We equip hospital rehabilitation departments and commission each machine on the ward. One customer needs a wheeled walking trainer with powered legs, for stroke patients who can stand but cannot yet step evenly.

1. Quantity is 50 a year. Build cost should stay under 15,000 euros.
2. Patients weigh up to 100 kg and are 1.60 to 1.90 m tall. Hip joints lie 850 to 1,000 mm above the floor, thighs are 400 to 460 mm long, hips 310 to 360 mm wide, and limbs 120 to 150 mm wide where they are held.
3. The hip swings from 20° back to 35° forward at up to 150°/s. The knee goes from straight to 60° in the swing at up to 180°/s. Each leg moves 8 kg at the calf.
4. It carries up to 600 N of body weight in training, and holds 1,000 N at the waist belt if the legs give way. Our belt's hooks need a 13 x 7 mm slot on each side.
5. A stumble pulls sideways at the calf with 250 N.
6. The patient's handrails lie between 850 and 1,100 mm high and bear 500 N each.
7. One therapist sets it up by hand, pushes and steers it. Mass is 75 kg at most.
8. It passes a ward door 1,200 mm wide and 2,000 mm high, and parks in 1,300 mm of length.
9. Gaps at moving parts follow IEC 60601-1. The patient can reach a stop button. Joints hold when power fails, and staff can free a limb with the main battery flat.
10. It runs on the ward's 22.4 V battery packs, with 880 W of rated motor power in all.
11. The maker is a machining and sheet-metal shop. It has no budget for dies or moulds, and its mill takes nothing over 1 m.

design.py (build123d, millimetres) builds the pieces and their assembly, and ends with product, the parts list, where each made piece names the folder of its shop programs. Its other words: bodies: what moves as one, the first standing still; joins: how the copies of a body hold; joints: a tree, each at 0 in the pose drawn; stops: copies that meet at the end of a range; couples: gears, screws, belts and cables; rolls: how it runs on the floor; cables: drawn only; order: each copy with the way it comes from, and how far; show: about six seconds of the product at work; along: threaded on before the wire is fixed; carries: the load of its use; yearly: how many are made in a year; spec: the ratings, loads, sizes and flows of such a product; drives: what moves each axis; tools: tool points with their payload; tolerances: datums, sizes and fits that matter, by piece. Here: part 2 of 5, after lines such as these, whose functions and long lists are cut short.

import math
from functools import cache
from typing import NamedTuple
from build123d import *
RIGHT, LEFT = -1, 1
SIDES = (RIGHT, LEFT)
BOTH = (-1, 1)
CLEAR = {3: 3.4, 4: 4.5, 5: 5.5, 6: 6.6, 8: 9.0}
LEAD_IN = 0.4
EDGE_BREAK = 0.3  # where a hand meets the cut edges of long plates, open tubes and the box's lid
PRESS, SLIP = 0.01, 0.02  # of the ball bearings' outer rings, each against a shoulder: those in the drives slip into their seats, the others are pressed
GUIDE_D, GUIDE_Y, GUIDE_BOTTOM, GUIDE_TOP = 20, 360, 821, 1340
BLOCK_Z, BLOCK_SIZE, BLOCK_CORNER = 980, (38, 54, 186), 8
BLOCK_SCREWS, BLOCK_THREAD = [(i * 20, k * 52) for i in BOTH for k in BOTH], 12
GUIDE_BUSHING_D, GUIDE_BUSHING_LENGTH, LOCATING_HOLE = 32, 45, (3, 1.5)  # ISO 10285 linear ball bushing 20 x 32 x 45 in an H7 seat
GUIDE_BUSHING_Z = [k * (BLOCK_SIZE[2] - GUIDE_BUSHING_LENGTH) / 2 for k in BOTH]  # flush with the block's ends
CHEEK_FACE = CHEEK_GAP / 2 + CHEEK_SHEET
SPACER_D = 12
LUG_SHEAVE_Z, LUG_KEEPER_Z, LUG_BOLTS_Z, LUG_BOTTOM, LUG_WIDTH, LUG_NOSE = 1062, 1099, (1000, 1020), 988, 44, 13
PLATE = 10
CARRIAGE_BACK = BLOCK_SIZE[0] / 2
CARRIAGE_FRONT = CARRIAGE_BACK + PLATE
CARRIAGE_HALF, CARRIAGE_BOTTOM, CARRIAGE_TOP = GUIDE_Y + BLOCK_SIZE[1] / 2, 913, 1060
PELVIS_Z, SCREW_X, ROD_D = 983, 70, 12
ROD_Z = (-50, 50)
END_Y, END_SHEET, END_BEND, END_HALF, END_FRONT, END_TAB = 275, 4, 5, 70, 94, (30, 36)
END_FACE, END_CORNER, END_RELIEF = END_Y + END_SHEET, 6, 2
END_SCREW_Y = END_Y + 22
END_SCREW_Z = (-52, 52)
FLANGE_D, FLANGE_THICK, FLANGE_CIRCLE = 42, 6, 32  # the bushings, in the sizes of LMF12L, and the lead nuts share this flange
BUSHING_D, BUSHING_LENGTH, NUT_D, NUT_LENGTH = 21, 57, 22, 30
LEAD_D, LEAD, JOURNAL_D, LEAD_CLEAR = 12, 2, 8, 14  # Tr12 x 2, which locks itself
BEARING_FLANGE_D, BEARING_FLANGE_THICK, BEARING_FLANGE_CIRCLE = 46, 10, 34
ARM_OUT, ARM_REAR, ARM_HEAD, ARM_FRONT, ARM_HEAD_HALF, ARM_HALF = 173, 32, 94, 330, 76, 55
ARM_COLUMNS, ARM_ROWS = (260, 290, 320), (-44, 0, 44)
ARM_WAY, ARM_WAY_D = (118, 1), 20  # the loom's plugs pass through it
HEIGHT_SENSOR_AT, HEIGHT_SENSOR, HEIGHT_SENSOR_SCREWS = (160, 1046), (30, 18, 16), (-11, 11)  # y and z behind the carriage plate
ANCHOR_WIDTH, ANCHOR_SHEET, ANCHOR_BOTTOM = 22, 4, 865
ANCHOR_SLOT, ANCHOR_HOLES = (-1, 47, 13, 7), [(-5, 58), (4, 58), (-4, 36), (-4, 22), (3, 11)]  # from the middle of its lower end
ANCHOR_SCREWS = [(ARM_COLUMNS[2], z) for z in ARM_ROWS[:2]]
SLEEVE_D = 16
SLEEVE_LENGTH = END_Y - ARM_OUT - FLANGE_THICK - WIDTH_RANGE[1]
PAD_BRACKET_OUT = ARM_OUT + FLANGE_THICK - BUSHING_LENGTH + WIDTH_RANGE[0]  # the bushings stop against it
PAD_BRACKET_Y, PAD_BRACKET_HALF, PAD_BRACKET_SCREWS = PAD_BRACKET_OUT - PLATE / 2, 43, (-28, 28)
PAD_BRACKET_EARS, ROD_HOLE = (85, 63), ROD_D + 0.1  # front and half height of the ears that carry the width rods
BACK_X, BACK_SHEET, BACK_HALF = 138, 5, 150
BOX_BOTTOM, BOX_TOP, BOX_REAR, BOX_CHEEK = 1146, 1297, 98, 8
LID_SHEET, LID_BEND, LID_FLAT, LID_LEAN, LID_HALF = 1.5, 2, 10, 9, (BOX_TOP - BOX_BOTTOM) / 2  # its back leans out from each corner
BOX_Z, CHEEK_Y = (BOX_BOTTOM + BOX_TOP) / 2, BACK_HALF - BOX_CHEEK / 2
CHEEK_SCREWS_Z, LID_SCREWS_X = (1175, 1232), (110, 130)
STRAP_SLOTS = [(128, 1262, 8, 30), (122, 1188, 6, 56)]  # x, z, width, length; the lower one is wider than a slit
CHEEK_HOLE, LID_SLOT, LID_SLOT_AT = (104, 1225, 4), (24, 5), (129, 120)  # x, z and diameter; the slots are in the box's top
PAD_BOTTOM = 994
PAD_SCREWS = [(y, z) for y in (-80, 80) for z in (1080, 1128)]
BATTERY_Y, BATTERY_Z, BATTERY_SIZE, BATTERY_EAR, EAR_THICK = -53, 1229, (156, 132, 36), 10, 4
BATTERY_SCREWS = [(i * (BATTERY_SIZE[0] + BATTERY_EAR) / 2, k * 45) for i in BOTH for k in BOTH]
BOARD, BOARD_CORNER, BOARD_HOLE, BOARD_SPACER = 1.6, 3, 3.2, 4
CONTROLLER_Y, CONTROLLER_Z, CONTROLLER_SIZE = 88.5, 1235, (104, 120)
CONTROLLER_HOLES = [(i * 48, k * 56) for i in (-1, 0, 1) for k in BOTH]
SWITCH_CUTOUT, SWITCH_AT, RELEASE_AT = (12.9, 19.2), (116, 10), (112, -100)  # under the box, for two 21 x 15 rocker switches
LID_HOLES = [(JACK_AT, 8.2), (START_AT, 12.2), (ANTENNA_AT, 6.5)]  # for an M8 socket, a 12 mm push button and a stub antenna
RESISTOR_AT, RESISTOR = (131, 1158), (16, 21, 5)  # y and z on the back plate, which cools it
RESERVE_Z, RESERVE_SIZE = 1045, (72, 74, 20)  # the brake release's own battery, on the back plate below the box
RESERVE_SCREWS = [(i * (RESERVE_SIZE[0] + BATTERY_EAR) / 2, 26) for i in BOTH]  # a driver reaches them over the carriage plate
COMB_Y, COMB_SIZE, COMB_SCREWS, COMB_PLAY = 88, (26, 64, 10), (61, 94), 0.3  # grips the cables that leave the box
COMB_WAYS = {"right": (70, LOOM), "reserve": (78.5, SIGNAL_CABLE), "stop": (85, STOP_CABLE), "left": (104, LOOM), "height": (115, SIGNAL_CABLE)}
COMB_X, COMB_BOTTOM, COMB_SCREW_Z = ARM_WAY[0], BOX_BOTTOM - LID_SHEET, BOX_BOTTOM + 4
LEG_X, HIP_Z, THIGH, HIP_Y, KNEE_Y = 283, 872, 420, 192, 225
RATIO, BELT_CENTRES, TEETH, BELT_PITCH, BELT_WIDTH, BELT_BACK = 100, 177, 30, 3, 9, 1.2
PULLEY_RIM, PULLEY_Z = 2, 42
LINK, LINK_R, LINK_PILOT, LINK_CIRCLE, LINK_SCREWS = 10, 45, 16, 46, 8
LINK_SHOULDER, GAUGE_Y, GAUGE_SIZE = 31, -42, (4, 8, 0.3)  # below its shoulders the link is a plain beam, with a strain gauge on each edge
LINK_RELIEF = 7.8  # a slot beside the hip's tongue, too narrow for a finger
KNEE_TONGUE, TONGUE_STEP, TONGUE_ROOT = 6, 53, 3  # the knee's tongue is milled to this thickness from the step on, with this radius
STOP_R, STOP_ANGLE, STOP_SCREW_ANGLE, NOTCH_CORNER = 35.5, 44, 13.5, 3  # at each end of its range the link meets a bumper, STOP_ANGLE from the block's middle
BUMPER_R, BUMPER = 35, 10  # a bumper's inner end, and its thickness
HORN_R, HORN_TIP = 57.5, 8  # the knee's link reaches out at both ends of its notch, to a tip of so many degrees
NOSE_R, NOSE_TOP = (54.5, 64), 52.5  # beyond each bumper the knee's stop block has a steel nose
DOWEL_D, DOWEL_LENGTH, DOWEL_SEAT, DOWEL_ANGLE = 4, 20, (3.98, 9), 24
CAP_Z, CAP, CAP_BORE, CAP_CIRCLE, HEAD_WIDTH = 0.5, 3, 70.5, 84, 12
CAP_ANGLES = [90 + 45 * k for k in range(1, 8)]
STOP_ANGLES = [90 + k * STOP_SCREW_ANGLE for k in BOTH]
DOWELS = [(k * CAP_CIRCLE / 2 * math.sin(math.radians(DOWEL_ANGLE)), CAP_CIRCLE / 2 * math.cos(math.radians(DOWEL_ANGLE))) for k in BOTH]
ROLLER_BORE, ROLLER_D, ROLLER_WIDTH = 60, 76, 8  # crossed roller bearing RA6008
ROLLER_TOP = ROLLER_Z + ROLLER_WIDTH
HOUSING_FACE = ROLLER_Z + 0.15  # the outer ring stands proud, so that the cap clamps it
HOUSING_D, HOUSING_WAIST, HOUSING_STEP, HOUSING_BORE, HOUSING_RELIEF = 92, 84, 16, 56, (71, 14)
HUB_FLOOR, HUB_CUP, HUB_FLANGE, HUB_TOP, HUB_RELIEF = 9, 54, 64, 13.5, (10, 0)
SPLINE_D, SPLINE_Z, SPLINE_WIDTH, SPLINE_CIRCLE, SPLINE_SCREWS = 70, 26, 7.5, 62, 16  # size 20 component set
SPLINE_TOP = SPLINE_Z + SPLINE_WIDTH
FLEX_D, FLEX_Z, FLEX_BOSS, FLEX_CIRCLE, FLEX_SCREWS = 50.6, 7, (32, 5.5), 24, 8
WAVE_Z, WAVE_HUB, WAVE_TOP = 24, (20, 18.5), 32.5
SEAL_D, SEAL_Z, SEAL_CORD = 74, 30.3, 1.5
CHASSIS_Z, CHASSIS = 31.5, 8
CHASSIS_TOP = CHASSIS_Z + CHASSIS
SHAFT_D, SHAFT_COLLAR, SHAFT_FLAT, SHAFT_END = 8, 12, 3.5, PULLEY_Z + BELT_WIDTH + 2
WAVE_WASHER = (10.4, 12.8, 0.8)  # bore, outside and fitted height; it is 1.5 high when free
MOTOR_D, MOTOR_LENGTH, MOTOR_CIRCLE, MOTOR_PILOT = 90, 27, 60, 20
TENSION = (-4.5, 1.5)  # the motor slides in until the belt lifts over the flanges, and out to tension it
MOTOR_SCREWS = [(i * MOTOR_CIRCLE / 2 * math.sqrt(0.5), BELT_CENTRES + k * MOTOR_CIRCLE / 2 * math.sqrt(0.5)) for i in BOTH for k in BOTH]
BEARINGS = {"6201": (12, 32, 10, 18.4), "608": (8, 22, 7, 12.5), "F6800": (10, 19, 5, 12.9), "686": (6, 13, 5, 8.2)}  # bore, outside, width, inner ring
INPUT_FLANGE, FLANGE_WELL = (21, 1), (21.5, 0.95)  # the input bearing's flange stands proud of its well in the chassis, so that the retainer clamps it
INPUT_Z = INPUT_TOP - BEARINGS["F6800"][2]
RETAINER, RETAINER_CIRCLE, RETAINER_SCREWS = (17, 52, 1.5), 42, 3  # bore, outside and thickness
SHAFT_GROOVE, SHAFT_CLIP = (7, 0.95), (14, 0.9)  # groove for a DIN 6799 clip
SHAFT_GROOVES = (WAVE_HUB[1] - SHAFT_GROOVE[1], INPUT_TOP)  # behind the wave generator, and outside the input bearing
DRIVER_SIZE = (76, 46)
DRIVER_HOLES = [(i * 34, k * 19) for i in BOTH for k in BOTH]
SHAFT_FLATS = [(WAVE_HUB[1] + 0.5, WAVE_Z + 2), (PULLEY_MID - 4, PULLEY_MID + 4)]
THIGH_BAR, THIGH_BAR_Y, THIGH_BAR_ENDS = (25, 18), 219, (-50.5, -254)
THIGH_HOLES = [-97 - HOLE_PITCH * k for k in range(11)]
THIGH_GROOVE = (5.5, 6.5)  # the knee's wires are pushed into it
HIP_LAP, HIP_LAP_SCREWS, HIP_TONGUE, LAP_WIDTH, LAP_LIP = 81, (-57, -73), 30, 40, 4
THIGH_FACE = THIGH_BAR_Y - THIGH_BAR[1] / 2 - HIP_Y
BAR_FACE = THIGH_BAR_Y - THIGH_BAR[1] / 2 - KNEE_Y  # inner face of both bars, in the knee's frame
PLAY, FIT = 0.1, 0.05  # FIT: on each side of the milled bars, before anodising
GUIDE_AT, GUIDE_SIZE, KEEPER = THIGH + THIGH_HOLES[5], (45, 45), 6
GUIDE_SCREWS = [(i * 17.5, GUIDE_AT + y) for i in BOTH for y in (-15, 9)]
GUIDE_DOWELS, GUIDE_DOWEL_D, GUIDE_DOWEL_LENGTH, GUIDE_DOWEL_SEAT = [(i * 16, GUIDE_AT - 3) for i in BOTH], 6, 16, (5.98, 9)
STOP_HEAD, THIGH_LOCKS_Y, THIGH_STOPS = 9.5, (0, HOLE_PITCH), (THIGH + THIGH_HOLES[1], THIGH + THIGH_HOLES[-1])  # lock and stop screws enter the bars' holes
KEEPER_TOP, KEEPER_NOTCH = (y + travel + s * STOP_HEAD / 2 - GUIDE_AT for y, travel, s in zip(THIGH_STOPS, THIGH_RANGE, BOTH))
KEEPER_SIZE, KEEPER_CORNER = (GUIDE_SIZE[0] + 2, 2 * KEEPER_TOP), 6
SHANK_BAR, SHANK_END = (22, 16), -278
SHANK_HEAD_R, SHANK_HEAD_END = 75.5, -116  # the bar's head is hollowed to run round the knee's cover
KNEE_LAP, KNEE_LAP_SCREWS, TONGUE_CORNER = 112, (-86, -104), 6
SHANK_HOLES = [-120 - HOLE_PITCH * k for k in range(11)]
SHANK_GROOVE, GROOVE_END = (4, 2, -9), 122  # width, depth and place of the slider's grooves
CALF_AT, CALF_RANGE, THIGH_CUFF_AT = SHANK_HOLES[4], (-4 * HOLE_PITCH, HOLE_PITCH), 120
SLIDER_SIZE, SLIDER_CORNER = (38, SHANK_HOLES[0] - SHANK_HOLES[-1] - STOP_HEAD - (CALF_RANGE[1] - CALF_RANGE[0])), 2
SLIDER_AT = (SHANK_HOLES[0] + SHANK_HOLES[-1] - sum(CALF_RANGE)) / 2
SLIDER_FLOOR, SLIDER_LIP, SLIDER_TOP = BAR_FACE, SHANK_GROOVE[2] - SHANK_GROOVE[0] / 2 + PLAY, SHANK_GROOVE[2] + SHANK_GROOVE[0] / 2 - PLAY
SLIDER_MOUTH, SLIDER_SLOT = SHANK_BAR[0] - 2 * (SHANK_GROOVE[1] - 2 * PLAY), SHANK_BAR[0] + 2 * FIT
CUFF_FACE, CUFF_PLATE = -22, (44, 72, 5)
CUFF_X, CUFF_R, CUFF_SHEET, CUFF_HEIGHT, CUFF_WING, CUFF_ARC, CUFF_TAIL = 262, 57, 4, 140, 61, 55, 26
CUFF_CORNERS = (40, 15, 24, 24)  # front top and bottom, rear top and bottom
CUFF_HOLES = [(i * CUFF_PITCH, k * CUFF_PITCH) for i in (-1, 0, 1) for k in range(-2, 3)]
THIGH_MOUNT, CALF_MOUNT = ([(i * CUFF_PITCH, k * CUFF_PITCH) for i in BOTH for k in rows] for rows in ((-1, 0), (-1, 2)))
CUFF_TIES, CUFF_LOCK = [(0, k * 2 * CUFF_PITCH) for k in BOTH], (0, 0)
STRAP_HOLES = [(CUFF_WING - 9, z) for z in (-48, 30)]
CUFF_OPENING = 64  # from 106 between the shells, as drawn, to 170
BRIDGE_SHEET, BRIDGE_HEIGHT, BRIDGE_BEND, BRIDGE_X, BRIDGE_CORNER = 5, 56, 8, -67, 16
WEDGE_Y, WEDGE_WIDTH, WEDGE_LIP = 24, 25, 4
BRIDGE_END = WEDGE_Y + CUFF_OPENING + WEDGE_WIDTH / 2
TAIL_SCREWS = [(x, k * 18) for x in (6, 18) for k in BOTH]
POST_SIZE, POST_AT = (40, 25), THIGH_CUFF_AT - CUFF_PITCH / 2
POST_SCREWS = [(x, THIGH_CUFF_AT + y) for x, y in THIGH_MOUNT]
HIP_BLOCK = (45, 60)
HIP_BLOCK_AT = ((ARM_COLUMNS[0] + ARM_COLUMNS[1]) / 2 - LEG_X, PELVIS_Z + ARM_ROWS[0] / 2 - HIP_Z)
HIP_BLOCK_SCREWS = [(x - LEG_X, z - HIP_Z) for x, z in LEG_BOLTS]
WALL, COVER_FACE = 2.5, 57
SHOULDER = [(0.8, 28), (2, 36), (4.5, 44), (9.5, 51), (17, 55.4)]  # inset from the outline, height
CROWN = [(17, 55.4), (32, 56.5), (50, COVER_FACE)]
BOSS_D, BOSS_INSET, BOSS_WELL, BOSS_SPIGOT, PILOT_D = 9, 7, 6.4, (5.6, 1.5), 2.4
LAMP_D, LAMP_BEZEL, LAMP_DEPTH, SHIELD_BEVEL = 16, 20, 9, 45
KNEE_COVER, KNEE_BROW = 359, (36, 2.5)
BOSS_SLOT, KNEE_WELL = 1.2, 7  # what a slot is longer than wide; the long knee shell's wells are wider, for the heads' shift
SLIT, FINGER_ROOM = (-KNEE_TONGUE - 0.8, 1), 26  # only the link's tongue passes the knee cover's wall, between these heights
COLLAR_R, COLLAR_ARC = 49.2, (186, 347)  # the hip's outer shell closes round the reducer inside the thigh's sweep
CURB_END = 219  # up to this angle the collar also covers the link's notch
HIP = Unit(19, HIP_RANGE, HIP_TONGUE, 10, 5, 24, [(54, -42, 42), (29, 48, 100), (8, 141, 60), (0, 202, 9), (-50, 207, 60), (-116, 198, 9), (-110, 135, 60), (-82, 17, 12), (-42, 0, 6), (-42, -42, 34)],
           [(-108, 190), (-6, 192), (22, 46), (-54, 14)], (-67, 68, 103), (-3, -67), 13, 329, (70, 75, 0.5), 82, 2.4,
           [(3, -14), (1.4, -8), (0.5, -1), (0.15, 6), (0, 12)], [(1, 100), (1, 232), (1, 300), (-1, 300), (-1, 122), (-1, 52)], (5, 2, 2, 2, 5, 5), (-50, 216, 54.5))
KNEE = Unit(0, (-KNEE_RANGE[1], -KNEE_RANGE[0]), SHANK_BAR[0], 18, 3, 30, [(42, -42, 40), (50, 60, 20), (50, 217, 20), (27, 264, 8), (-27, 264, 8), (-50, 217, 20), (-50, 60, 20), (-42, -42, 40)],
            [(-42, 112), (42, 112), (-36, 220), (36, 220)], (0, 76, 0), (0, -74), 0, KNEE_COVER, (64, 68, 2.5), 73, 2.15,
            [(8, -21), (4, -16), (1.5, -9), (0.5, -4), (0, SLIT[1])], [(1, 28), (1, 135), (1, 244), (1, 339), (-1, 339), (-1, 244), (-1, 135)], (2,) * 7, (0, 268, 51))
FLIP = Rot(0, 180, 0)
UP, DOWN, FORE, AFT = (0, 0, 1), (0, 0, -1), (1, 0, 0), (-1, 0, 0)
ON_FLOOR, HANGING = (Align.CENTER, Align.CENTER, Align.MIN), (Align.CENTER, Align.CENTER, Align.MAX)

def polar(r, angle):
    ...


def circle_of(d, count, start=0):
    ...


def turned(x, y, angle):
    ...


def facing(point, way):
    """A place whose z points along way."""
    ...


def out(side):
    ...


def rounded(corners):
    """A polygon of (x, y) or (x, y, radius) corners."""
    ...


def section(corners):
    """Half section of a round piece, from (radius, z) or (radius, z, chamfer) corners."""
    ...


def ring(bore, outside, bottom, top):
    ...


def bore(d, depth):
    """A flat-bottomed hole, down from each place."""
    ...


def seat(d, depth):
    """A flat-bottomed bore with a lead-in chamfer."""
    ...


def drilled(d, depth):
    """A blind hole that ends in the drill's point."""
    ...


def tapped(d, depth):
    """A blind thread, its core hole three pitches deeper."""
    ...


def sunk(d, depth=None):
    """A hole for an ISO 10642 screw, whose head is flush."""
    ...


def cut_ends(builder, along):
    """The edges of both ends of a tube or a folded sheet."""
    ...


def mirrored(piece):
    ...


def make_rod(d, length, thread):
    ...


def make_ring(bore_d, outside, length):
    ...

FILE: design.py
def make_short_spacer():
    return make_ring(CLEAR[6], SPACER_D, CARRIAGE_BACK - CHEEK_FACE)


# ================================================================ Carriage


def make_carriage_plate():
    """Seen from the front: x is the frame's y, y its height."""
    with BuildPart() as plate:
        with BuildSketch():
            with Locations((0, (CARRIAGE_BOTTOM + CARRIAGE_TOP) / 2)):
                RectangleRounded(2 * CARRIAGE_HALF, CARRIAGE_TOP - CARRIAGE_BOTTOM, 3)
        extrude(amount=PLATE)
        with Locations(*[(s * GUIDE_Y + y, BLOCK_Z + z, PLATE) for s in SIDES for y, z in BLOCK_SCREWS]):
            sunk(5)
        with Locations(*[(s * PAD_BRACKET_Y, PELVIS_Z + z) for s in SIDES for z in ROD_Z]):
            Hole(CLEAR[6] / 2)
        with Locations(*[(s * END_SCREW_Y, PELVIS_Z + z) for s in SIDES for z in END_SCREW_Z], *[(0, z) for z in LUG_BOLTS_Z]):
            Hole(6 / 2)
        with Locations(*[(HEIGHT_SENSOR_AT[0] + y, HEIGHT_SENSOR_AT[1]) for y in HEIGHT_SENSOR_SCREWS]):
            Hole(3 / 2)
    return plate.part


def make_bushing_block():
    """One bore along z seats both bushings; +x lies on the carriage plate, and +y faces the middle of the frame."""
    x, y, z = (size / 2 for size in BLOCK_SIZE)
    with BuildPart() as block:
        with BuildSketch():
            add(rounded([(x, -y), (x, y), (-x, y, BLOCK_CORNER), (-x, -y, BLOCK_CORNER)]))
        extrude(amount=z, both=True)
        with Locations(facing((0, 0, z), UP), facing((0, 0, -z), DOWN)):
            seat(GUIDE_BUSHING_D, z)
        with Locations(*[facing((x, *p), FORE) for p in BLOCK_SCREWS]):
            tapped(5, BLOCK_THREAD)
        with Locations(*[facing((0, y, at), out(1)) for at in GUIDE_BUSHING_Z]):
            bore(4, y)
    return block.part


def make_end_plate():
    """Holds the width rods and the lead screw, whose axis is z; two tabs fold up onto the carriage plate."""
    rear, front = CARRIAGE_FRONT - SCREW_X, END_FRONT - SCREW_X
    with BuildPart() as plate:
        with BuildSketch(Plane.XZ):
            inner, tall = rear + END_SHEET, END_TAB[0]
            add(rounded([(front, 0), (front, END_SHEET), (inner, END_SHEET, END_BEND), (inner, tall), (rear, tall), (rear, 0, END_BEND + END_SHEET)]))
        extrude(amount=END_HALF, both=True)
        fillet(plate.edges().filter_by(Axis.Z).group_by(Axis.X)[-1], END_CORNER)
        with Locations((rear, 0)):
            Box(2 * (END_BEND + END_SHEET + END_RELIEF), 2 * (END_HALF - END_TAB[1]), 4 * END_TAB[0], mode=Mode.SUBTRACT)
        Hole(LEAD_CLEAR / 2)
        with Locations(*[(0, y) for y in ROD_Z], *[facing((rear, y, END_SCREW_Y - END_Y), AFT) for y in END_SCREW_Z]):
            Hole(CLEAR[6] / 2, 2 * END_SHEET)
        with Locations(*circle_of(BEARING_FLANGE_CIRCLE, 4, 45)):
            Hole(4 / 2)
    return plate.part


def make_bearing_flange():
    _, outside, width, _ = BEARINGS["608"]
    with BuildPart() as flange:
        revolve(section([((outside - PRESS) / 2, 0, LEAD_IN), (BEARING_FLANGE_D / 2, 0, LEAD_IN), (BEARING_FLANGE_D / 2, BEARING_FLANGE_THICK, 1),
                         (outside / 2 - 3, BEARING_FLANGE_THICK), (outside / 2 - 3, width), ((outside - PRESS) / 2, width)]), Axis.Z)
        with Locations(*[(*p, BEARING_FLANGE_THICK) for p in circle_of(BEARING_FLANGE_CIRCLE, 4, 45)]):
            sunk(4)
    return flange.part


def make_width_rod():
    return make_rod(ROD_D, 2 * END_Y, 6)


def make_stop_sleeve():
    return make_ring(ROD_HOLE, SLEEVE_D, SLEEVE_LENGTH)


def make_pelvic_arm():
    """Seen from the right: y is the height above the lead screw."""
    with BuildPart() as arm:
        with BuildSketch():
            half = [(ARM_REAR, ARM_HEAD_HALF, 6), (ARM_HEAD, ARM_HEAD_HALF, 10), (ARM_HEAD, ARM_HALF, 5), (ARM_FRONT, ARM_HALF, 5)]
            add(rounded(half + [(x, -y, r) for x, y, r in reversed(half)]))
        extrude(amount=PLATE)
        for y, d in [(y, BUSHING_D) for y in ROD_Z] + [(0, NUT_D)]:
            with Locations((SCREW_X, y, PLATE), facing((SCREW_X, y, 0), DOWN)):
                seat(d, PLATE / 2)
        with Locations(*[(SCREW_X + x, y + at) for at in (*ROD_Z, 0) for x, y in circle_of(FLANGE_CIRCLE, 4, 45)]):
            Hole(4 / 2)
        with Locations(*[(x, y) for x in ARM_COLUMNS for y in ARM_ROWS if (x, y) not in ANCHOR_SCREWS]):
            Hole(CLEAR[6] / 2)
        with Locations(*ANCHOR_SCREWS):
            Hole(6 / 2)
        with Locations(ARM_WAY):
            Hole(ARM_WAY_D / 2)
    return arm.part


def make_belt_anchor():
    """A tab on the arm's inner face, 15 clear of the hip's cover. The patient's waist belt, which is no part of the machine, hooks into its slot."""
    bottom, half = ANCHOR_BOTTOM - PELVIS_Z, ANCHOR_WIDTH / 2
    with BuildPart() as anchor:
        with BuildSketch():
            add(rounded([(-half, bottom, 5), (half - 1, bottom, 5), (half - 1, half, 5), (-half, half, 5)]))
            with Locations((ANCHOR_SLOT[0], bottom + ANCHOR_SLOT[1])):
                SlotOverall(*ANCHOR_SLOT[2:], mode=Mode.SUBTRACT)
            with Locations(*[(x, bottom + y) for x, y in ANCHOR_HOLES]):
                Circle(2, mode=Mode.SUBTRACT)
        extrude(amount=ANCHOR_SHEET)
        with Locations(*[(0, y) for _, y in ANCHOR_SCREWS]):
            Hole(CLEAR[6] / 2)
    return anchor.part


def make_pad_bracket():
    """Carries the back plate, and holds the width rods close to the arm; its screws are tightened once the rods are through."""
    front, tall = PAD_BRACKET_EARS
    with BuildPart() as bracket:
        with BuildSketch():
            half = [(CARRIAGE_FRONT, tall), (front, tall, 12), (front, PAD_BRACKET_HALF, 5), (BACK_X, PAD_BRACKET_HALF)]
            add(rounded(half + [(c[0], -c[1], *c[2:]) for c in reversed(half)]))
        extrude(amount=PLATE)
        with Locations((SCREW_X, 0)):
            Hole(LEAD_CLEAR / 2 + 2)
        with Locations(*[(SCREW_X, y, PLATE) for y in ROD_Z]):
            seat(ROD_HOLE, PLATE)
        with Locations(*[facing((CARRIAGE_FRONT, y, PLATE / 2), AFT) for y in ROD_Z], *[facing((BACK_X, y, PLATE / 2), FORE) for y in PAD_BRACKET_SCREWS]):
            tapped(6, 13)
    return bracket.part


def make_back_plate():
    """Seen from the front: x is the frame's y, y its height."""
    with BuildPart() as plate:
        with BuildSketch():
            bottom, narrow = PELVIS_Z - PAD_BRACKET_HALF, PAD_BRACKET_OUT + 6
            half = [(narrow, bottom, 6), (narrow, PAD_BOTTOM - 10, 10), (BACK_HALF, PAD_BOTTOM + 20, 10), (BACK_HALF, BOX_TOP + LID_SHEET, 3)]
            add(rounded(half + [(-x, y, r) for x, y, r in reversed(half)]))
        extrude(amount=BACK_SHEET)
        with Locations(*[(s * PAD_BRACKET_Y, PELVIS_Z + z, BACK_SHEET) for s in SIDES for z in PAD_BRACKET_SCREWS]):
            sunk(6)
        with Locations(*[(s * CHEEK_Y, z, BACK_SHEET) for s in SIDES for z in CHEEK_SCREWS_Z]):
            sunk(3)
        with Locations(*PAD_SCREWS):
            Hole(CLEAR[6] / 2)
        with Locations(*[(BATTERY_Y + y, BATTERY_Z + z) for y, z in BATTERY_SCREWS], *[(y, RESERVE_Z + z) for y, z in RESERVE_SCREWS]):
            Hole(4 / 2)
        with Locations(*[(CONTROLLER_Y + y, CONTROLLER_Z + z) for y, z in CONTROLLER_HOLES], *[(y, COMB_SCREW_Z) for y in COMB_SCREWS], RESISTOR_AT):
            Hole(3 / 2)
    return plate.part


def box_outline(grown):
    """The box from the side, about its middle height, grown by a sheet's thickness for the lid's outside."""
    with BuildSketch() as outline:
        with BuildLine():
            corner = Vector(BOX_REAR + LID_BEND, LID_HALF - LID_BEND)
            Line((BACK_X, LID_HALF + grown), (corner.X, LID_HALF + grown))
            bend = CenterArc(corner, LID_BEND + grown, 90, 90 - LID_LEAN)
            flat = Line(bend @ 1, bend @ 1 + bend % 1 * LID_FLAT)
            mirror(about=Plane.XZ)
            TangentArc(flat @ 1, ((flat @ 1).X, -(flat @ 1).Y), tangent=flat % 1)
            Line((BACK_X, LID_HALF + grown), (BACK_X, -LID_HALF - grown))
        make_face()
    return outline.sketch.face()


def make_box_cheek():
    outline = box_outline(0)
    with BuildPart() as cheek:
        with BuildSketch():
            add(outline)
            for x, z, width, length in STRAP_SLOTS:
                with Locations((x, z - BOX_Z)):
                    SlotOverall(length, width, rotation=90, mode=Mode.SUBTRACT)
        extrude(amount=BOX_CHEEK)
        with Locations((CHEEK_HOLE[0], CHEEK_HOLE[1] - BOX_Z)):
            Hole(CHEEK_HOLE[2] / 2)
        with Locations(*[facing((BACK_X, z - BOX_Z, BOX_CHEEK / 2), FORE) for z in CHEEK_SCREWS_Z], *[facing((x, s * LID_HALF, BOX_CHEEK / 2), out(s)) for x in LID_SCREWS_X for s in BOTH]):
            tapped(3, 6)
    return cheek.part


def make_box_lid():
    """Wraps the box's top, back and bottom, and draws off past the cable comb; z runs to the patient's right."""
    outside, inside = box_outline(LID_SHEET), box_outline(0)
    with BuildPart() as lid:
        with BuildSketch():
            add(outside)
            add(inside, mode=Mode.SUBTRACT)
        extrude(amount=BACK_HALF, both=True)
        chamfer(cut_ends(lid, Axis.Z), EDGE_BREAK)
        with Locations(*[facing((x, 0, s * CHEEK_Y), out(1)) for x in LID_SCREWS_X for s in SIDES]):
            Hole(CLEAR[3] / 2)
        with BuildSketch(Plane.XZ.offset(LID_HALF)):
            with Locations(*[(x, -y) for x, y in (SWITCH_AT, RELEASE_AT)]):
                Rectangle(*SWITCH_CUTOUT)
            for (x, y), d in LID_HOLES:
                with Locations((x, -y)):
                    Circle(d / 2)
            with Locations((BACK_X, -COMB_Y)):
                Rectangle(2 * (COMB_SIZE[0] + COMB_PLAY), COMB_SIZE[1] + 2 * COMB_PLAY)
        extrude(amount=2 * LID_SHEET, both=True, mode=Mode.SUBTRACT)
        with BuildSketch(Plane.XZ.offset(-LID_HALF)):
            with Locations(*[(LID_SLOT_AT[0], s * LID_SLOT_AT[1]) for s in SIDES]):
                SlotOverall(*LID_SLOT, rotation=90)
        extrude(amount=2 * LID_SHEET, both=True, mode=Mode.SUBTRACT)
        chamfer(lid.edges(Select.LAST).group_by(Axis.Y)[-1], EDGE_BREAK)
    return lid.part


def make_cable_comb():
    """Under the controller's plugs; each cable snaps through a throat into a hole of its own size. Its foot is x = 0."""
    depth, _, height = COMB_SIZE
    with BuildPart() as comb:
        Box(*COMB_SIZE, align=(Align.MAX, Align.CENTER, Align.MIN))
        for y, d in COMB_WAYS.values():
            with Locations((COMB_X - BACK_X, y - COMB_Y)):
                Hole(d / 2)
                Box(depth, 0.8 * d, 2 * height, align=(Align.MAX, Align.CENTER, Align.CENTER), mode=Mode.SUBTRACT)
        with Locations(*[facing((0, y - COMB_Y, COMB_SCREW_Z - COMB_BOTTOM), AFT) for y in COMB_SCREWS]):
            Hole(CLEAR[3] / 2)
    return comb.part


def make_board(size, holes):
    with BuildPart() as board:
        with BuildSketch():
            RectangleRounded(*size, BOARD_CORNER)
        extrude(amount=BOARD)
        with Locations(*holes):
            Hole(BOARD_HOLE / 2)
    return board.part


def make_controller_board():
    return make_board(CONTROLLER_SIZE, CONTROLLER_HOLES)


def make_driver_board():
    return make_board(DRIVER_SIZE, DRIVER_HOLES)

# ================================================================ Hip and knee drives, in the joint's frame


def make_gear_housing():
    """Seats the crossed roller bearing at one end and the circular spline, whose faces are bedded in sealant, at the other."""
    relief, relief_top = HOUSING_RELIEF
    top = CHASSIS_Z - 0.2  # the chassis clamps the circular spline, not the housing
    with BuildPart() as housing:
        revolve(section([(ROLLER_D / 2, HOUSING_FACE, LEAD_IN), (HOUSING_D / 2, HOUSING_FACE, LEAD_IN), (HOUSING_D / 2, HOUSING_STEP, LEAD_IN), (HOUSING_WAIST / 2, HOUSING_STEP),
                         (HOUSING_WAIST / 2, top, LEAD_IN), (SEAL_D / 2, top), (SEAL_D / 2, SEAL_Z), (SPLINE_D / 2, SEAL_Z, LEAD_IN), (SPLINE_D / 2, SPLINE_Z),
                         (HOUSING_BORE / 2, SPLINE_Z), (HOUSING_BORE / 2, relief_top), (relief / 2, relief_top), (relief / 2, ROLLER_TOP), (ROLLER_D / 2, ROLLER_TOP)]), Axis.Z)
        with Locations(*[(*p, SPLINE_Z) for p in circle_of(SPLINE_CIRCLE, SPLINE_SCREWS)], *[facing((*polar(CAP_CIRCLE / 2, a), HOUSING_FACE), DOWN) for a in CAP_ANGLES + STOP_ANGLES]):
            tapped(3, 8)
        with Locations(*[facing((*p, HOUSING_FACE), DOWN) for p in DOWELS]):
            drilled(*DOWEL_SEAT)
    return housing.part


def make_output_hub():
    """A cup: the flexspline is bolted inside it and the link outside; the crossed roller bearing and the encoder's ring are bonded round it."""
    _, bearing, width, _ = BEARINGS["686"]
    pilot, journal, fit, (relief, floor) = LINK_PILOT / 2 - 0.01, ROLLER_BORE / 2 - 0.01, (bearing + SLIP) / 2, HUB_RELIEF
    shoulder = FLEX_Z - width - WAVE_WASHER[2]
    with BuildPart() as hub:
        revolve(section([(0, -4), (pilot, -4, LEAD_IN), (pilot, 0), (journal, 0, LEAD_IN), (journal, ROLLER_TOP), (HUB_FLANGE / 2, ROLLER_TOP), (HUB_FLANGE / 2, HUB_TOP),
                         (HUB_CUP / 2, HUB_TOP, LEAD_IN), (HUB_CUP / 2, HUB_FLOOR), (FLEX_BOSS[0] / 2, HUB_FLOOR, LEAD_IN), (FLEX_BOSS[0] / 2, FLEX_Z),
                         (fit, FLEX_Z, LEAD_IN), (fit, shoulder), (relief / 2, shoulder), (relief / 2, floor), (0, floor)]), Axis.Z)
        with Locations(*circle_of(FLEX_CIRCLE, FLEX_SCREWS)):
            Hole(5 / 2)
        with Locations(*circle_of(LINK_CIRCLE, LINK_SCREWS)):
            Hole(6 / 2)
    return hub.part


def make_input_shaft():
    """A clip on each side holds wave generator and input bearing against its collar, so that this bearing takes the reducer's thrust of 80 N both ways.

    Both bearings are pressed on by their inner rings; the one in the hub floats on a wave washer, which only preloads the pair.
    """
    small, _, small_width, _ = BEARINGS["686"]
    large, r = BEARINGS["F6800"][0], SHAFT_D / 2 - 0.01
    with BuildPart() as shaft:
        revolve(section([(0, FLEX_Z - small_width), (small / 2, FLEX_Z - small_width, LEAD_IN), (small / 2, FLEX_Z), (r, FLEX_Z), (r, WAVE_TOP), (SHAFT_COLLAR / 2, WAVE_TOP), (SHAFT_COLLAR / 2, INPUT_Z),
                         (large / 2, INPUT_Z), (large / 2, PULLEY_Z, LEAD_IN), (r, PULLEY_Z), (r, SHAFT_END, LEAD_IN), (0, SHAFT_END)]), Axis.Z)
        for z in SHAFT_GROOVES:
            revolve(ring(SHAFT_GROOVE[0], SHAFT_COLLAR, z, z + SHAFT_GROOVE[1]), Axis.Z, mode=Mode.SUBTRACT)
        for start, end in SHAFT_FLATS:
            with Locations((SHAFT_FLAT + 1, 0, start)):
                Box(2, SHAFT_D, end - start, align=ON_FLOOR, mode=Mode.SUBTRACT)
    return shaft.part


def make_bearing_retainer():
    """Clamps the input bearing's flange into the chassis."""
    blank = make_ring(*RETAINER)
    with BuildPart() as retainer:
        add(blank)
        with Locations(*circle_of(RETAINER_CIRCLE, RETAINER_SCREWS, 90)):
            Hole(CLEAR[3] / 2)
    return retainer.part


def make_bearing_cap():
    """Clamps the crossed roller bearing's outer ring; the encoder's read head lies in its gap."""
    with BuildPart() as cap:
        with BuildSketch(Plane.XY.offset(CAP_Z)):
            Circle(HOUSING_D / 2)
            Circle(CAP_BORE / 2, mode=Mode.SUBTRACT)
            with Locations((0, CAP_CIRCLE / 2)):
                Rectangle(HEAD_WIDTH + 0.4, 20, mode=Mode.SUBTRACT)
        extrude(amount=CAP)
        with Locations(*[facing((*polar(CAP_CIRCLE / 2, a), CAP_Z), DOWN) for a in CAP_ANGLES]):
            sunk(3)
        with Locations(*[polar(CAP_CIRCLE / 2, a) for a in STOP_ANGLES]):
            Hole(CLEAR[3] / 2)
        with Locations(*DOWELS):
            Hole(DOWEL_D / 2)
    return cap.part


def sector(inner, outer, start, end):
    with BuildSketch() as sketch:
        with BuildLine():
            arcs = [CenterArc((0, 0), r, start, end - start) for r in (inner, outer)]
            for k in (0, 1):
                Line(arcs[0] @ k, arcs[1] @ k)
        make_face()
    return sketch.sketch.face()


def behind_bumper(r):
    """A point of the face that the front bumper is bonded to."""
    return turned(r, BUMPER, 90 - STOP_ANGLE)


def make_stop_block(half):
    """A joint's end stop, from the corners of its front half: two hardened dowels take the load, and two screws hold it down."""
    with BuildPart() as block:
        with BuildSketch(Plane.XY.offset(CAP_Z - LINK)):
            corners = [behind_bumper(STOP_R - BUMPER), *half]
            add(rounded(corners + [(-c[0], *c[1:]) for c in reversed(corners)]))
            Circle(STOP_R, mode=Mode.SUBTRACT)
        extrude(amount=LINK)
        with Locations(*[facing((*polar(CAP_CIRCLE / 2, a), CAP_Z - LINK), DOWN) for a in STOP_ANGLES]):
            sunk(3)
        with Locations(*DOWELS):
            Hole(DOWEL_D / 2)
    return block.part


def make_hip_stop_block():
    return make_stop_block([(*behind_bumper(LINK_R + 2), 1), (DOWELS[1][0], HOUSING_D / 2 + 1, 10)])


def make_knee_stop_block():
    """Its noses keep the knee within 3 degrees of its range, even if a bumper is lost."""
    angle = 90 - STOP_ANGLE + KNEE.overtravel
    return make_stop_block([(*behind_bumper(NOSE_R[0]), 1), *[(*polar(r, angle), 0.5) for r in NOSE_R], (polar(NOSE_R[0], angle)[0], NOSE_TOP, 6)])


def notch_ends(unit):
    """Of the notch in a link that the stop block runs in."""
    return 90 + unit.lean - unit.swing[1] - STOP_ANGLE, 90 + unit.lean - unit.swing[0] + STOP_ANGLE


def make_link(unit, outline):
    """The torque plate on a joint's output, from plate that comes hardened and tempered.

    The gauges on its tongue's edges lie in the plate's middle plane, where neither side load nor twist strains them.
    """
    notch = sector(STOP_R - NOTCH_CORNER - 0.5, HORN_R + 5, *notch_ends(unit))
    notch = notch.fillet_2d(NOTCH_CORNER, notch.vertices().sort_by_distance((0, 0, 0))[:2])
    with BuildPart() as link:
        with BuildSketch(Plane.XY.offset(-LINK)):
            add(outline)
            add(notch, mode=Mode.SUBTRACT)
        extrude(amount=LINK)
        seat(LINK_PILOT, LINK)
        with Locations(*[facing((*p, -LINK), DOWN) for p in circle_of(LINK_CIRCLE, LINK_SCREWS)]):
            sunk(6)
    return link.part


def make_right_hip_link():
    with BuildSketch() as outline:
        Circle(LINK_R)
        with Locations(*[(s * (HIP_TONGUE + LINK_RELIEF) / 2, -LINK_R) for s in BOTH]):
            SlotOverall(2 * (LINK_R - LINK_SHOULDER), LINK_RELIEF, rotation=90, mode=Mode.SUBTRACT)
        with Locations((0, -HIP_LAP / 2)):
            RectangleRounded(HIP_TONGUE, HIP_LAP, 1)
        fillet(outline.vertices().filter_by(lambda v: math.isclose(abs(v.X), HIP_TONGUE / 2 + LINK_RELIEF)).group_by(Axis.Y)[0], 1)
    blank = make_link(HIP, outline.sketch)
    with BuildPart() as link:
        add(blank)
        with Locations(*[facing((0, y, -LINK), DOWN) for y in HIP_LAP_SCREWS]):
            sunk(6)
    return link.part


def make_left_hip_link():
    return mirrored(make_right_hip_link())


def make_right_knee_link():
    """A horn at each end of its notch spreads the stop's force over the whole bumper."""
    (front, rear), half = notch_ends(KNEE), KNEE.tongue / 2
    tongue = [(-half, -LINK_SHOULDER, NOTCH_CORNER), (-half, -KNEE_LAP, TONGUE_CORNER), (half, -KNEE_LAP, TONGUE_CORNER), (half, -LINK_SHOULDER, NOTCH_CORNER)]
    blank = make_link(KNEE, rounded([*tongue, (LINK_SHOULDER, -LINK_SHOULDER, 20), (*polar(HORN_R, front - HORN_TIP), 3), polar(HORN_R, front + 1),
                                     polar(LINK_R, (front + rear) / 2), polar(HORN_R, rear - 1), (*polar(HORN_R, rear + HORN_TIP), 3)]))
    with BuildPart() as link:
        add(blank)
        with BuildSketch(Plane.YZ):
            add(rounded([(-TONGUE_STEP, -LINK), (-TONGUE_STEP, -KNEE_TONGUE, TONGUE_ROOT), (-KNEE_LAP, -KNEE_TONGUE), (-KNEE_LAP, -LINK)]))
        extrude(amount=KNEE.tongue, both=True, mode=Mode.SUBTRACT)
        with Locations(*[(0, y) for y in KNEE_LAP_SCREWS]):
            Hole(6 / 2)
    return link.part


def make_left_knee_link():
    return mirrored(make_right_knee_link())


def driver_holes(unit):
    x, y, turn = unit.driver
    return [(x + dx, y + dy) for dx, dy in (turned(*hole, turn) for hole in DRIVER_HOLES)]


def motor_slots(unit):
    """The motor's pilot and screws slide in these to tension the belt."""
    slots = [((0, BELT_CENTRES), MOTOR_PILOT + 0.4)] + [(p, CLEAR[4]) for p in MOTOR_SCREWS]
    return [Location(turned(x, y + sum(TENSION) / 2, unit.lean), unit.lean + 90) * SlotCenterToCenter(TENSION[1] - TENSION[0], width, mode=Mode.PRIVATE).face() for (x, y), width in slots]


def make_chassis(unit, screws):
    """Carries reducer, motor, board and cover. screws: (x, y, size), sunk under the belt."""
    slots = motor_slots(unit)
    with BuildPart() as chassis:
        with BuildSketch(Plane.XY.offset(CHASSIS_Z)):
            add(rounded(unit.chassis))
            add(slots, mode=Mode.SUBTRACT)
        extrude(amount=CHASSIS)
        with Locations(facing((0, 0, CHASSIS_Z), DOWN)):
            seat(SPLINE_D, SPLINE_TOP - CHASSIS_Z)
        with Locations((0, 0, CHASSIS_TOP)):
            bore(*FLANGE_WELL)
        with Locations((0, 0, CHASSIS_TOP - FLANGE_WELL[1])):
            seat(BEARINGS["F6800"][1] + SLIP, CHASSIS)
        with Locations(*circle_of(SPLINE_CIRCLE, SPLINE_SCREWS, unit.lean), *unit.posts):
            Hole(CLEAR[3] / 2)
        with Locations(*driver_holes(unit), *circle_of(RETAINER_CIRCLE, RETAINER_SCREWS, 90 + unit.lean)):
            Hole(3 / 2)
        for x, y, size in screws:
            with Locations((x, y, CHASSIS_TOP)):
                sunk(size)
    return chassis.part


def make_right_hip_chassis():
    return make_chassis(HIP, [(x, y, 6) for x, y in HIP_BLOCK_SCREWS])


def make_left_hip_chassis():
    return mirrored(make_right_hip_chassis())


def make_knee_chassis():
    """Two dowels take the thigh's moment from the guide."""
    blank = make_chassis(KNEE, [(x, y, 4) for x, y in GUIDE_SCREWS + POST_SCREWS])
    with BuildPart() as chassis:
        add(blank)
        with Locations(*GUIDE_DOWELS):
            Hole(GUIDE_DOWEL_D / 2)
    return chassis.part


def make_pillar(size, bottom, screws, thread):
    """A length of bar from the chassis inward, tapped at both ends."""
    with BuildPart() as pillar:
        with BuildSketch(Plane.XY.offset(bottom)):
            Rectangle(*size)
        extrude(amount=CHASSIS_Z - bottom)
        with Locations(*[facing((x, y, z), way) for z, way in ((bottom, DOWN), (CHASSIS_Z, UP)) for x, y in screws]):
            tapped(thread, 2 * thread + 2)
    return pillar.part


def make_hip_block():
    return make_pillar(HIP_BLOCK, ARM_OUT - HIP_Y, [(x - HIP_BLOCK_AT[0], y - HIP_BLOCK_AT[1]) for x, y in HIP_BLOCK_SCREWS], 6)


def make_cuff_post():
    return make_pillar(POST_SIZE, CUFF_FACE, [(x, y - POST_AT) for x, y in POST_SCREWS], 4)


# ================================================================ Thigh, shank and cuffs


def make_thigh_spacer():
    """An H section whose lips hold the hip link on one side and the thigh bar on the other; retaining compound fills their play."""
    with BuildPart() as spacer:
        with Locations((0, (THIGH_BAR_ENDS[0] - HIP_LAP) / 2, THIGH_FACE / 2)):
            Box(LAP_WIDTH, HIP_LAP + THIGH_BAR_ENDS[0], THIGH_FACE + 2 * LAP_LIP)
        for width, z in ((HIP_TONGUE, -LAP_LIP), (THIGH_BAR[0], THIGH_FACE + LAP_LIP)):
            with Locations((0, 0, z)):
                Box(width + FIT, 4 * HIP_LAP, 2 * LAP_LIP, mode=Mode.SUBTRACT)
        with Locations(*[(0, y) for y in HIP_LAP_SCREWS]):
            Hole(CLEAR[6] / 2)
    return spacer.part


def make_thigh_bar():
    """About its own middle plane, with y from the hip's axis."""
    top, bottom = THIGH_BAR_ENDS
    with BuildPart() as bar:
        with Locations((0, (top + bottom) / 2)):
            Box(THIGH_BAR[0], top - bottom, THIGH_BAR[1])
        with Locations((-THIGH_BAR[0] / 2, 0)):
            Box(2 * THIGH_GROOVE[1], -4 * bottom, THIGH_GROOVE[0], mode=Mode.SUBTRACT)
        with Locations(*[(0, y) for y in THIGH_HOLES]):
            Hole(5 / 2)
        with Locations(*[(0, y) for y in HIP_LAP_SCREWS]):
            Hole(6 / 2)
    return bar.part


def make_thigh_guide():
    """The thigh bar slides in its channel."""
    with BuildPart() as guide:
        with BuildSketch(Plane.XY.offset(BAR_FACE)):
            Rectangle(*GUIDE_SIZE)
        extrude(amount=CHASSIS_Z - BAR_FACE)
        with Locations((0, 0, BAR_FACE)):
            Box(THIGH_BAR[0] + 2 * FIT, 2 * GUIDE_SIZE[1], THIGH_BAR[1] + PLAY, align=ON_FLOOR, mode=Mode.SUBTRACT)
        with Locations(*[facing((x, y - GUIDE_AT, z), way) for z, way in ((BAR_FACE, DOWN), (CHASSIS_Z, UP)) for x, y in GUIDE_SCREWS]):
            tapped(4, 10)
        with Locations(*[(x, y - GUIDE_AT, CHASSIS_Z) for x, y in GUIDE_DOWELS]):
            drilled(*GUIDE_DOWEL_SEAT)
    return guide.part


def make_keeper():
    """Closes the thigh guide. Two lock screws draw the bar against it, and the bar's stop screws meet its upper edge and the end of its notch."""
    with BuildPart() as keeper:
        with BuildSketch():
            RectangleRounded(*KEEPER_SIZE, KEEPER_CORNER)
            with Locations((0, KEEPER_NOTCH - KEEPER_TOP)):
                SlotOverall(2 * KEEPER_TOP, STOP_HEAD + 1, rotation=90, mode=Mode.SUBTRACT)
        extrude(amount=KEEPER)
        with Locations(*[facing((x, y - GUIDE_AT, 0), DOWN) for x, y in GUIDE_SCREWS]):
            sunk(4)
        with Locations(*[facing((0, y, 0), DOWN) for y in THIGH_LOCKS_Y]):
            sunk(5)
    return keeper.part


def shank_groove():
    """In a side view: x runs down the bar, y outward."""
    width, _, z = SHANK_GROOVE
    start, end = GROOVE_END, 2 * width - SHANK_END
    return Pos((start + end) / 2, z) * SlotOverall(end - start, width, mode=Mode.PRIVATE).face()


def shank_outline():
    half, head = SHANK_BAR[0] / 2, SHANK_BAR[0] / 2 + LAP_LIP
    side = [(head, 0), (head, SHANK_HEAD_END + 2, 3), (half, SHANK_HEAD_END - 2, 7), (half, SHANK_END, 2)]
    with BuildSketch() as outline:
        add(rounded(side + [(-c[0], *c[1:]) for c in reversed(side)]))
        Circle(SHANK_HEAD_R, mode=Mode.SUBTRACT)
    return outline.sketch.face()


def make_shank_bar():
    """The knee link's tongue lies between the lips of its head; retaining compound fills their play."""
    outline, groove = shank_outline(), shank_groove()
    with BuildPart() as bar:
        with BuildSketch(Plane.XY.offset(BAR_FACE)):
            add(outline)
        extrude(amount=SHANK_BAR[1])
        with BuildSketch(Plane.XY.offset(-KNEE_TONGUE)):
            RectangleRounded(SHANK_BAR[0] + FIT, 2 * (KNEE_LAP + 2 * PLAY), TONGUE_CORNER)
        extrude(amount=2 * KNEE_TONGUE, mode=Mode.SUBTRACT)
        with BuildSketch(*[Plane((s * SHANK_BAR[0] / 2, 0, 0), x_dir=(0, -1, 0), z_dir=AFT) for s in BOTH]):
            add(groove)
        extrude(amount=SHANK_GROOVE[1], both=True, mode=Mode.SUBTRACT)
        with Locations(*[(0, y) for y in SHANK_HOLES]):
            Hole(5 / 2)
        with Locations(*[facing((0, y, BAR_FACE), DOWN) for y in KNEE_LAP_SCREWS]):
            sunk(6)
    return bar.part


def make_cuff_slider():
    """A T slot whose lips run in the shank bar's grooves."""
    with BuildPart() as slider:
        with BuildSketch(Plane.XY.offset(CUFF_FACE)):
            RectangleRounded(*SLIDER_SIZE, SLIDER_CORNER)
        extrude(amount=SLIDER_TOP - CUFF_FACE)
        with Locations((0, 0, SLIDER_FLOOR)):
            Box(SLIDER_SLOT, 2 * SLIDER_SIZE[1], SLIDER_LIP - SLIDER_FLOOR, align=ON_FLOOR, mode=Mode.SUBTRACT)
            Box(SLIDER_MOUTH, 2 * SLIDER_SIZE[1], SHANK_BAR[1], align=ON_FLOOR, mode=Mode.SUBTRACT)
        with Locations((0, CALF_AT - SLIDER_AT)):
            Hole(CLEAR[5] / 2)
        with Locations(*[facing((x, y + CALF_AT - SLIDER_AT, CUFF_FACE), DOWN) for x, y in CALF_MOUNT]):
            tapped(4, 9.5)
    return slider.part


def make_cuff_plate():
    """Two tapped holes tie it to its shell; the calf's lock screw passes through the middle one."""
    with BuildPart() as plate:
        with BuildSketch():
            RectangleRounded(*CUFF_PLATE[:2], 6)
        extrude(amount=CUFF_PLATE[2])
        with Locations(*[p for p in CUFF_HOLES if p not in CUFF_TIES]):
            Hole(CLEAR[4] / 2)
        with Locations(*CUFF_TIES):
            Hole(4 / 2)
        with Locations(CUFF_LOCK):
            Hole(CLEAR[5] / 2)
    return plate.part


def cuff_tail(hand):
    """The flat behind a shell's bend: on its outer face, x along it toward the back, z outward."""
    return Rot(0, 0, hand * CUFF_ARC) * Plane((0, hand * CUFF_R, 0), x_dir=AFT, z_dir=out(hand)).location


def make_cuff_shell(hand):
    """Half a cuff, on the side y * hand: a flat wing in front, a bend, and a flat tail behind. The patient's padded straps fasten in the wing's two holes."""
    half = CUFF_HEIGHT / 2
    front_top, front_bottom, rear_top, rear_bottom = CUFF_CORNERS
    wing = Plane.XZ.offset(CUFF_SHEET / 2 - hand * (CUFF_R - CUFF_SHEET / 2))
    grid = {(x, z): facing((LEG_X - CUFF_X + x, hand * (CUFF_R - CUFF_SHEET), z), out(-hand)) for x, z in CUFF_HOLES}
    with BuildPart() as shell:
        with BuildSketch(wing):
            add(rounded([(0, -half), (CUFF_WING, -half, front_bottom), (CUFF_WING, half, front_top), (0, half)]))
            with Locations(*STRAP_HOLES):
                Circle(2, mode=Mode.SUBTRACT)
        extrude(amount=-CUFF_SHEET)
        with BuildSketch(Plane.YZ):
            with Locations((hand * (CUFF_R - CUFF_SHEET / 2), 0)):
                Rectangle(CUFF_SHEET, CUFF_HEIGHT)
        revolve(axis=Axis((0, 0, 0), (0, 0, hand)), revolution_arc=CUFF_ARC)
        with BuildSketch(Plane(cuff_tail(hand))):
            add(rounded([(0, -hand * half), (CUFF_TAIL, -hand * half, rear_bottom), (CUFF_TAIL, hand * half, rear_top), (0, hand * half)]))
        extrude(amount=-CUFF_SHEET)
        with Locations(*grid.values()):
            Hole(2, 2 * CUFF_SHEET)
        with Locations(*[grid[p] for p in CUFF_HOLES if p in THIGH_MOUNT + CALF_MOUNT + CUFF_TIES], *[cuff_tail(hand) * Pos(x, y, -CUFF_SHEET) * FLIP for x, y in TAIL_SCREWS]):
            sunk(4, 2 * CUFF_SHEET)
        with Locations(grid[CUFF_LOCK]):
            sunk(5, 2 * CUFF_SHEET)
    return shell.part


def make_left_cuff_shell():
    return make_cuff_shell(LEFT)


def make_right_cuff_shell():
    return make_cuff_shell(RIGHT)


def on_tail(hand, x, lift=0):
    """Where the outer face of a shell's tail, or a face that far off it, comes to that x."""
    cos, sin = polar(1, CUFF_ARC)
    return x, hand * (CUFF_R + lift + x * sin) / cos


def tail_x(y):
    """Of the left tail's outer face."""
    cos, sin = polar(1, CUFF_ARC)
    return (y * cos - CUFF_R) / sin


def bridge_slot():
    """Along the bridge's tongue; the width screw meets its ends."""
    return Pos(WEDGE_Y + CUFF_OPENING / 2, 0) * SlotOverall(CUFF_OPENING + 8, CLEAR[8], mode=Mode.PRIVATE).face()


def make_cuff_bridge():
    """Screwed to the right shell's tail; the left shell's wedge is clamped anywhere along its slotted tongue."""
    back, slot = BRIDGE_X - BRIDGE_SHEET, bridge_slot()
    with BuildPart() as bridge:
        with BuildSketch():
            add(rounded([polar(CUFF_R, 270 - CUFF_ARC), (*on_tail(RIGHT, BRIDGE_X), BRIDGE_BEND), (BRIDGE_X, BRIDGE_END), (back, BRIDGE_END),
                         (*on_tail(RIGHT, back, BRIDGE_SHEET), BRIDGE_BEND + BRIDGE_SHEET), polar(CUFF_R + BRIDGE_SHEET, 270 - CUFF_ARC)]))
        extrude(amount=BRIDGE_HEIGHT / 2, both=True)
        fillet(bridge.edges().filter_by(Axis.X).group_by(Axis.Y)[-1], BRIDGE_CORNER)
        with BuildSketch(Plane.YZ.offset(back)):
            add(slot)
        extrude(amount=BRIDGE_SHEET, mode=Mode.SUBTRACT)
        with Locations(*[cuff_tail(RIGHT) * Pos(p) for p in TAIL_SCREWS]):
            Hole(4 / 2, 2 * BRIDGE_SHEET)
    return bridge.part


def make_cuff_wedge():
    """Screwed to the left shell's tail; the bridge slides between its lips."""
    back, edges = BRIDGE_X - WEDGE_LIP, [WEDGE_Y + s * WEDGE_WIDTH / 2 for s in BOTH]
    with BuildPart() as wedge:
        with BuildSketch():
            add(rounded([(back, y) for y in reversed(edges)] + [(tail_x(y), y) for y in edges]))
        extrude(amount=BRIDGE_HEIGHT / 2 + WEDGE_LIP + 0.5, both=True)
        with Locations((back, WEDGE_Y)):
            Box(2 * WEDGE_LIP, 2 * WEDGE_WIDTH, BRIDGE_HEIGHT + 4 * PLAY, mode=Mode.SUBTRACT)
        with Locations(facing((BRIDGE_X, WEDGE_Y, 0), AFT)):
            Hole(8 / 2)
        with Locations(*[cuff_tail(LEFT) * Pos(p) * FLIP for p in TAIL_SCREWS]):
            tapped(4, 7.5)
    return wedge.part


# ================================================================ Covers


def cover_point(unit, across, along):
    x, y = turned(across, along, unit.tilt)
    return unit.tip[0] + x, unit.tip[1] + y


def cover_side(unit, inset):
    """One side of a cover's outline from tip to tip, as (across, along): two superelliptic ends and a bulging flank."""
    low, top, bulge = unit.half
    quarter = []
    for k in range(7):
        c, s = polar(1, 15 * k)
        reach = (abs(c) ** unit.full + s**unit.full) ** (-1 / unit.full)
        quarter.append((reach * s, reach * c))
    flank = unit.length - 2 * unit.end
    return ([((low - inset) * a, unit.end - (unit.end - inset) * b) for a, b in quarter]
            + [(low + (top - low) * f + 4 * f * (1 - f) * bulge - inset, unit.end + f * flank) for f in (k / 8 for k in range(1, 8))]
            + [((top - inset) * a, unit.length - unit.end + (unit.end - inset) * b) for a, b in reversed(quarter)])


def cover_section(unit, inset, z):
    side = cover_side(unit, inset)
    points = [Vector(*cover_point(unit, a, b), z) for a, b in side + [(-a, b) for a, b in side[-2:0:-1]]]
    steps = len(points)
    ways = [(points[(k + 1) % steps] - points[k - 1]) / 2 for k in range(steps)]
    halves = [range(0, steps // 2 + 1), range(steps // 2, steps + 1)]
    return Wire([Edge.make_spline([points[k % steps] for k in half], [ways[half[0]], ways[half[-1] % steps]], parameters=list(half), scale=False) for half in halves])


def cover_loft(unit, rows):
    return Solid.make_loft([cover_section(unit, inset, z) for inset, z in rows])


def cover_bosses(unit):
    """The screws round the rim."""
    side, places = cover_side(unit, BOSS_INSET), []
    for hand, along in unit.bosses:
        (a0, b0), (a1, b1) = next((p, q) for p, q in zip(side, side[1:]) if p[1] <= along <= q[1])
        places.append(cover_point(unit, hand * (a0 + (a1 - a0) * (along - b0) / (b1 - b0)), along))
    return places


def rim_bosses(unit, bottom):
    """Each boss runs out square into the wall."""
    rim, bosses = cover_section(unit, 0, 0), []
    for centre in map(Vector, cover_bosses(unit)):
        edge = rim.closest_points(centre)[0]
        outline = Plane((centre + edge) / 2, x_dir=edge - centre, z_dir=UP) * SlotCenterToCenter((edge - centre).length, BOSS_D + 1, mode=Mode.PRIVATE).face()
        bosses.append(Solid.extrude(Pos(0, 0, bottom) * outline, (0, 0, 2 * COVER_FACE)))
    return bosses


def boss_sockets(unit, width):
    """Round at a datum, and elsewhere a slot that points at it."""
    places = [Vector(p) for p in cover_bosses(unit)]
    with BuildSketch() as sockets:
        with Locations(*[places[k] for k in set(unit.datums)]):
            Circle(width / 2)
        with Locations(*[Plane(p, x_dir=p - places[k], z_dir=UP) for p, k in zip(places, unit.datums) if p != places[k]]):
            SlotCenterToCenter(BOSS_SLOT, width)
    return sockets.sketch


def hip_shield(grown):
    """The shield-shaped recess round the hip's lamp, with bevelled walls, open toward the front corner."""
    x, y, floor = HIP.lamp
    outline = rounded([(-9 - grown, -12 - grown, 9), (9 + grown, -12 - grown, 9), (30 + grown, 42), (-30 - grown, 42)])
    return Solid.extrude_taper(Location((x, y, floor - grown), -22) * outline, (0, 0, 10), -SHIELD_BEVEL)


def link_slit(unit):
    """The room that the link's tongue sweeps, too narrow for a finger."""
    half, first, last = unit.tongue / 2 + 1.5, unit.swing[0] - unit.overtravel, unit.swing[1] + unit.overtravel
    corners = [turned(-half, -30, first), turned(-half, -120, first), turned(0, -140, (first + last) / 2), turned(half, -120, last), turned(half, -30, last)]
    return Solid.extrude(Pos(0, 0, SLIT[0]) * rounded(corners), (0, 0, SLIT[1] - SLIT[0] + 1))


def thigh_recess(grown, collar, bottom, top):
    """The hollow under the hip that the thigh swings in. Its rear wall stays a finger's room behind the spacer; in front it runs out into the cover's outline."""
    rear, back, front = -LAP_WIDTH / 2 - FINGER_ROOM - grown, HIP.swing[0], COLLAR_ARC[1] + 2 * grown
    with BuildSketch() as recess:
        add(rounded([(0, 0), turned(rear + 16, grown / 2 - 20, back), turned(rear, grown / 2 - 38, back), turned(rear - 10 * grown, -130, back), (130, -130),
                     turned(COLLAR_R + 11, 20, front), polar(COLLAR_R + 1, front)]))
        Circle(collar, mode=Mode.SUBTRACT)
    return Solid.extrude(Pos(0, 0, bottom) * recess.face(), (0, 0, top - bottom))


def hip_collar():
    """Reaches past the parting to the link, whose round rim closes the slit; its curb goes on to the link's far side."""
    with BuildPart() as collar:
        for end, bottom in ((COLLAR_ARC[1] - 2, CAP_Z), (CURB_END, -LINK)):
            outline = sector(COLLAR_R - WALL, COLLAR_R, COLLAR_ARC[0], end)
            extrude(Pos(0, 0, bottom) * outline, HIP.inner[-1][1] - bottom, UP)
    return collar.part


def knee_scoop(lower):
    """The hollow round the knee's lamp: a cylinder that dips toward the cover's top."""
    radius, dip, start = 110, 14, KNEE.lamp[1] - 16
    return Pos(0, start, COVER_FACE - lower) * Rot(-dip, 0, 0) * Pos(0, 0, radius) * Rot(90, 0, 0) * Solid.make_cylinder(radius + lower / 4, 90, Plane.XY.offset(-60))

def knee_brow(rows):
    """The raised band over the top of the knee's cover, where the thigh bar enters."""
    (half, rise), top = KNEE_BROW, KNEE.tip[1] + KNEE.length
    with BuildPart() as brow:
        with BuildSketch(Plane.XY.offset(-COVER_FACE)):
            add(rounded([(-half - 8, top - 28), (half + 8, top - 28), (half - 8, top + 6), (8 - half, top + 6)]))
        extrude(amount=2 * COVER_FACE)
        add(cover_loft(KNEE, [(d - rise, z) for d, z in rows]), mode=Mode.INTERSECT)
    return brow.part


@cache
def make_outer_shell(name):
    unit = {"hip": HIP, "knee": KNEE}[name]
    parting = unit.inner[-1][1]
    x, y, floor = unit.lamp
    lean = [0, 0.15, 0.4, 0.7, 0.95]  # how far the wall's thickness lies along z at each row of the shoulder
    inside = [(d + WALL * math.sqrt(1 - f * f), z - WALL * f) for (d, z), f in zip(SHOULDER, lean)]
    flank = [(0, parting), (0.25, (parting + SHOULDER[0][1]) / 2), *SHOULDER]
    bosses, collar, brow = rim_bosses(unit, parting - 2), hip_collar(), knee_brow(flank)
    recess, lining = thigh_recess(0, COLLAR_R, parting - 1, THIGH_FACE + THIGH_BAR[1] + 1.5), thigh_recess(WALL, COLLAR_R - WALL, parting - 2, COVER_FACE)
    with BuildPart() as room:
        add(cover_loft(unit, [(WALL, parting - 1), (WALL + 0.25, (parting + SHOULDER[0][1]) / 2), *inside]))
        add(cover_loft(unit, [inside[-1], *[(d, z - WALL) for d, z in CROWN[1:]]]))
        add(knee_scoop(WALL) if unit is KNEE else [hip_shield(WALL), lining], mode=Mode.SUBTRACT)
        add(bosses, mode=Mode.SUBTRACT)
        with Locations(*[(*p, CHASSIS_TOP) for p in unit.posts]):
            Cylinder(BOSS_D / 2, COVER_FACE, align=ON_FLOOR, mode=Mode.SUBTRACT)
        with Locations((x, y, floor - 2 * WALL)):
            Cylinder(LAMP_BEZEL / 2 + 3, COVER_FACE, align=ON_FLOOR, mode=Mode.SUBTRACT)
    with BuildPart() as shell:
        add(cover_loft(unit, flank))
        if unit is KNEE:
            add(brow)
        add(cover_loft(unit, CROWN))
        add(knee_scoop(0) if unit is KNEE else hip_shield(0), mode=Mode.SUBTRACT)
        add(room.part, mode=Mode.SUBTRACT)
        if unit is HIP:
            add(recess, mode=Mode.SUBTRACT)
            add(collar)
        else:
            with Locations((0, unit.tip[1] + unit.length, BAR_FACE + THIGH_BAR[1] + 1)):
                Box(THIGH_BAR[0] + 2, 30, THIGH_BAR[1], align=HANGING, mode=Mode.SUBTRACT)
        with Locations((x, y, floor)):
            Cylinder(LAMP_BEZEL / 2 + 0.4, 8, align=ON_FLOOR, mode=Mode.SUBTRACT)
            bore(LAMP_D + 0.3, 3 * WALL)
        with Locations(*[(*p, parting) for p in cover_bosses(unit)]):
            Cylinder(BOSS_SPIGOT[0] / 2, BOSS_SPIGOT[1], align=HANGING)
        with Locations(*[(*p, parting - BOSS_SPIGOT[1]) for p in cover_bosses(unit)], *[(*p, CHASSIS_TOP) for p in unit.posts]):
            Cylinder(PILOT_D / 2, 11, align=ON_FLOOR, mode=Mode.SUBTRACT)
    return shell.part
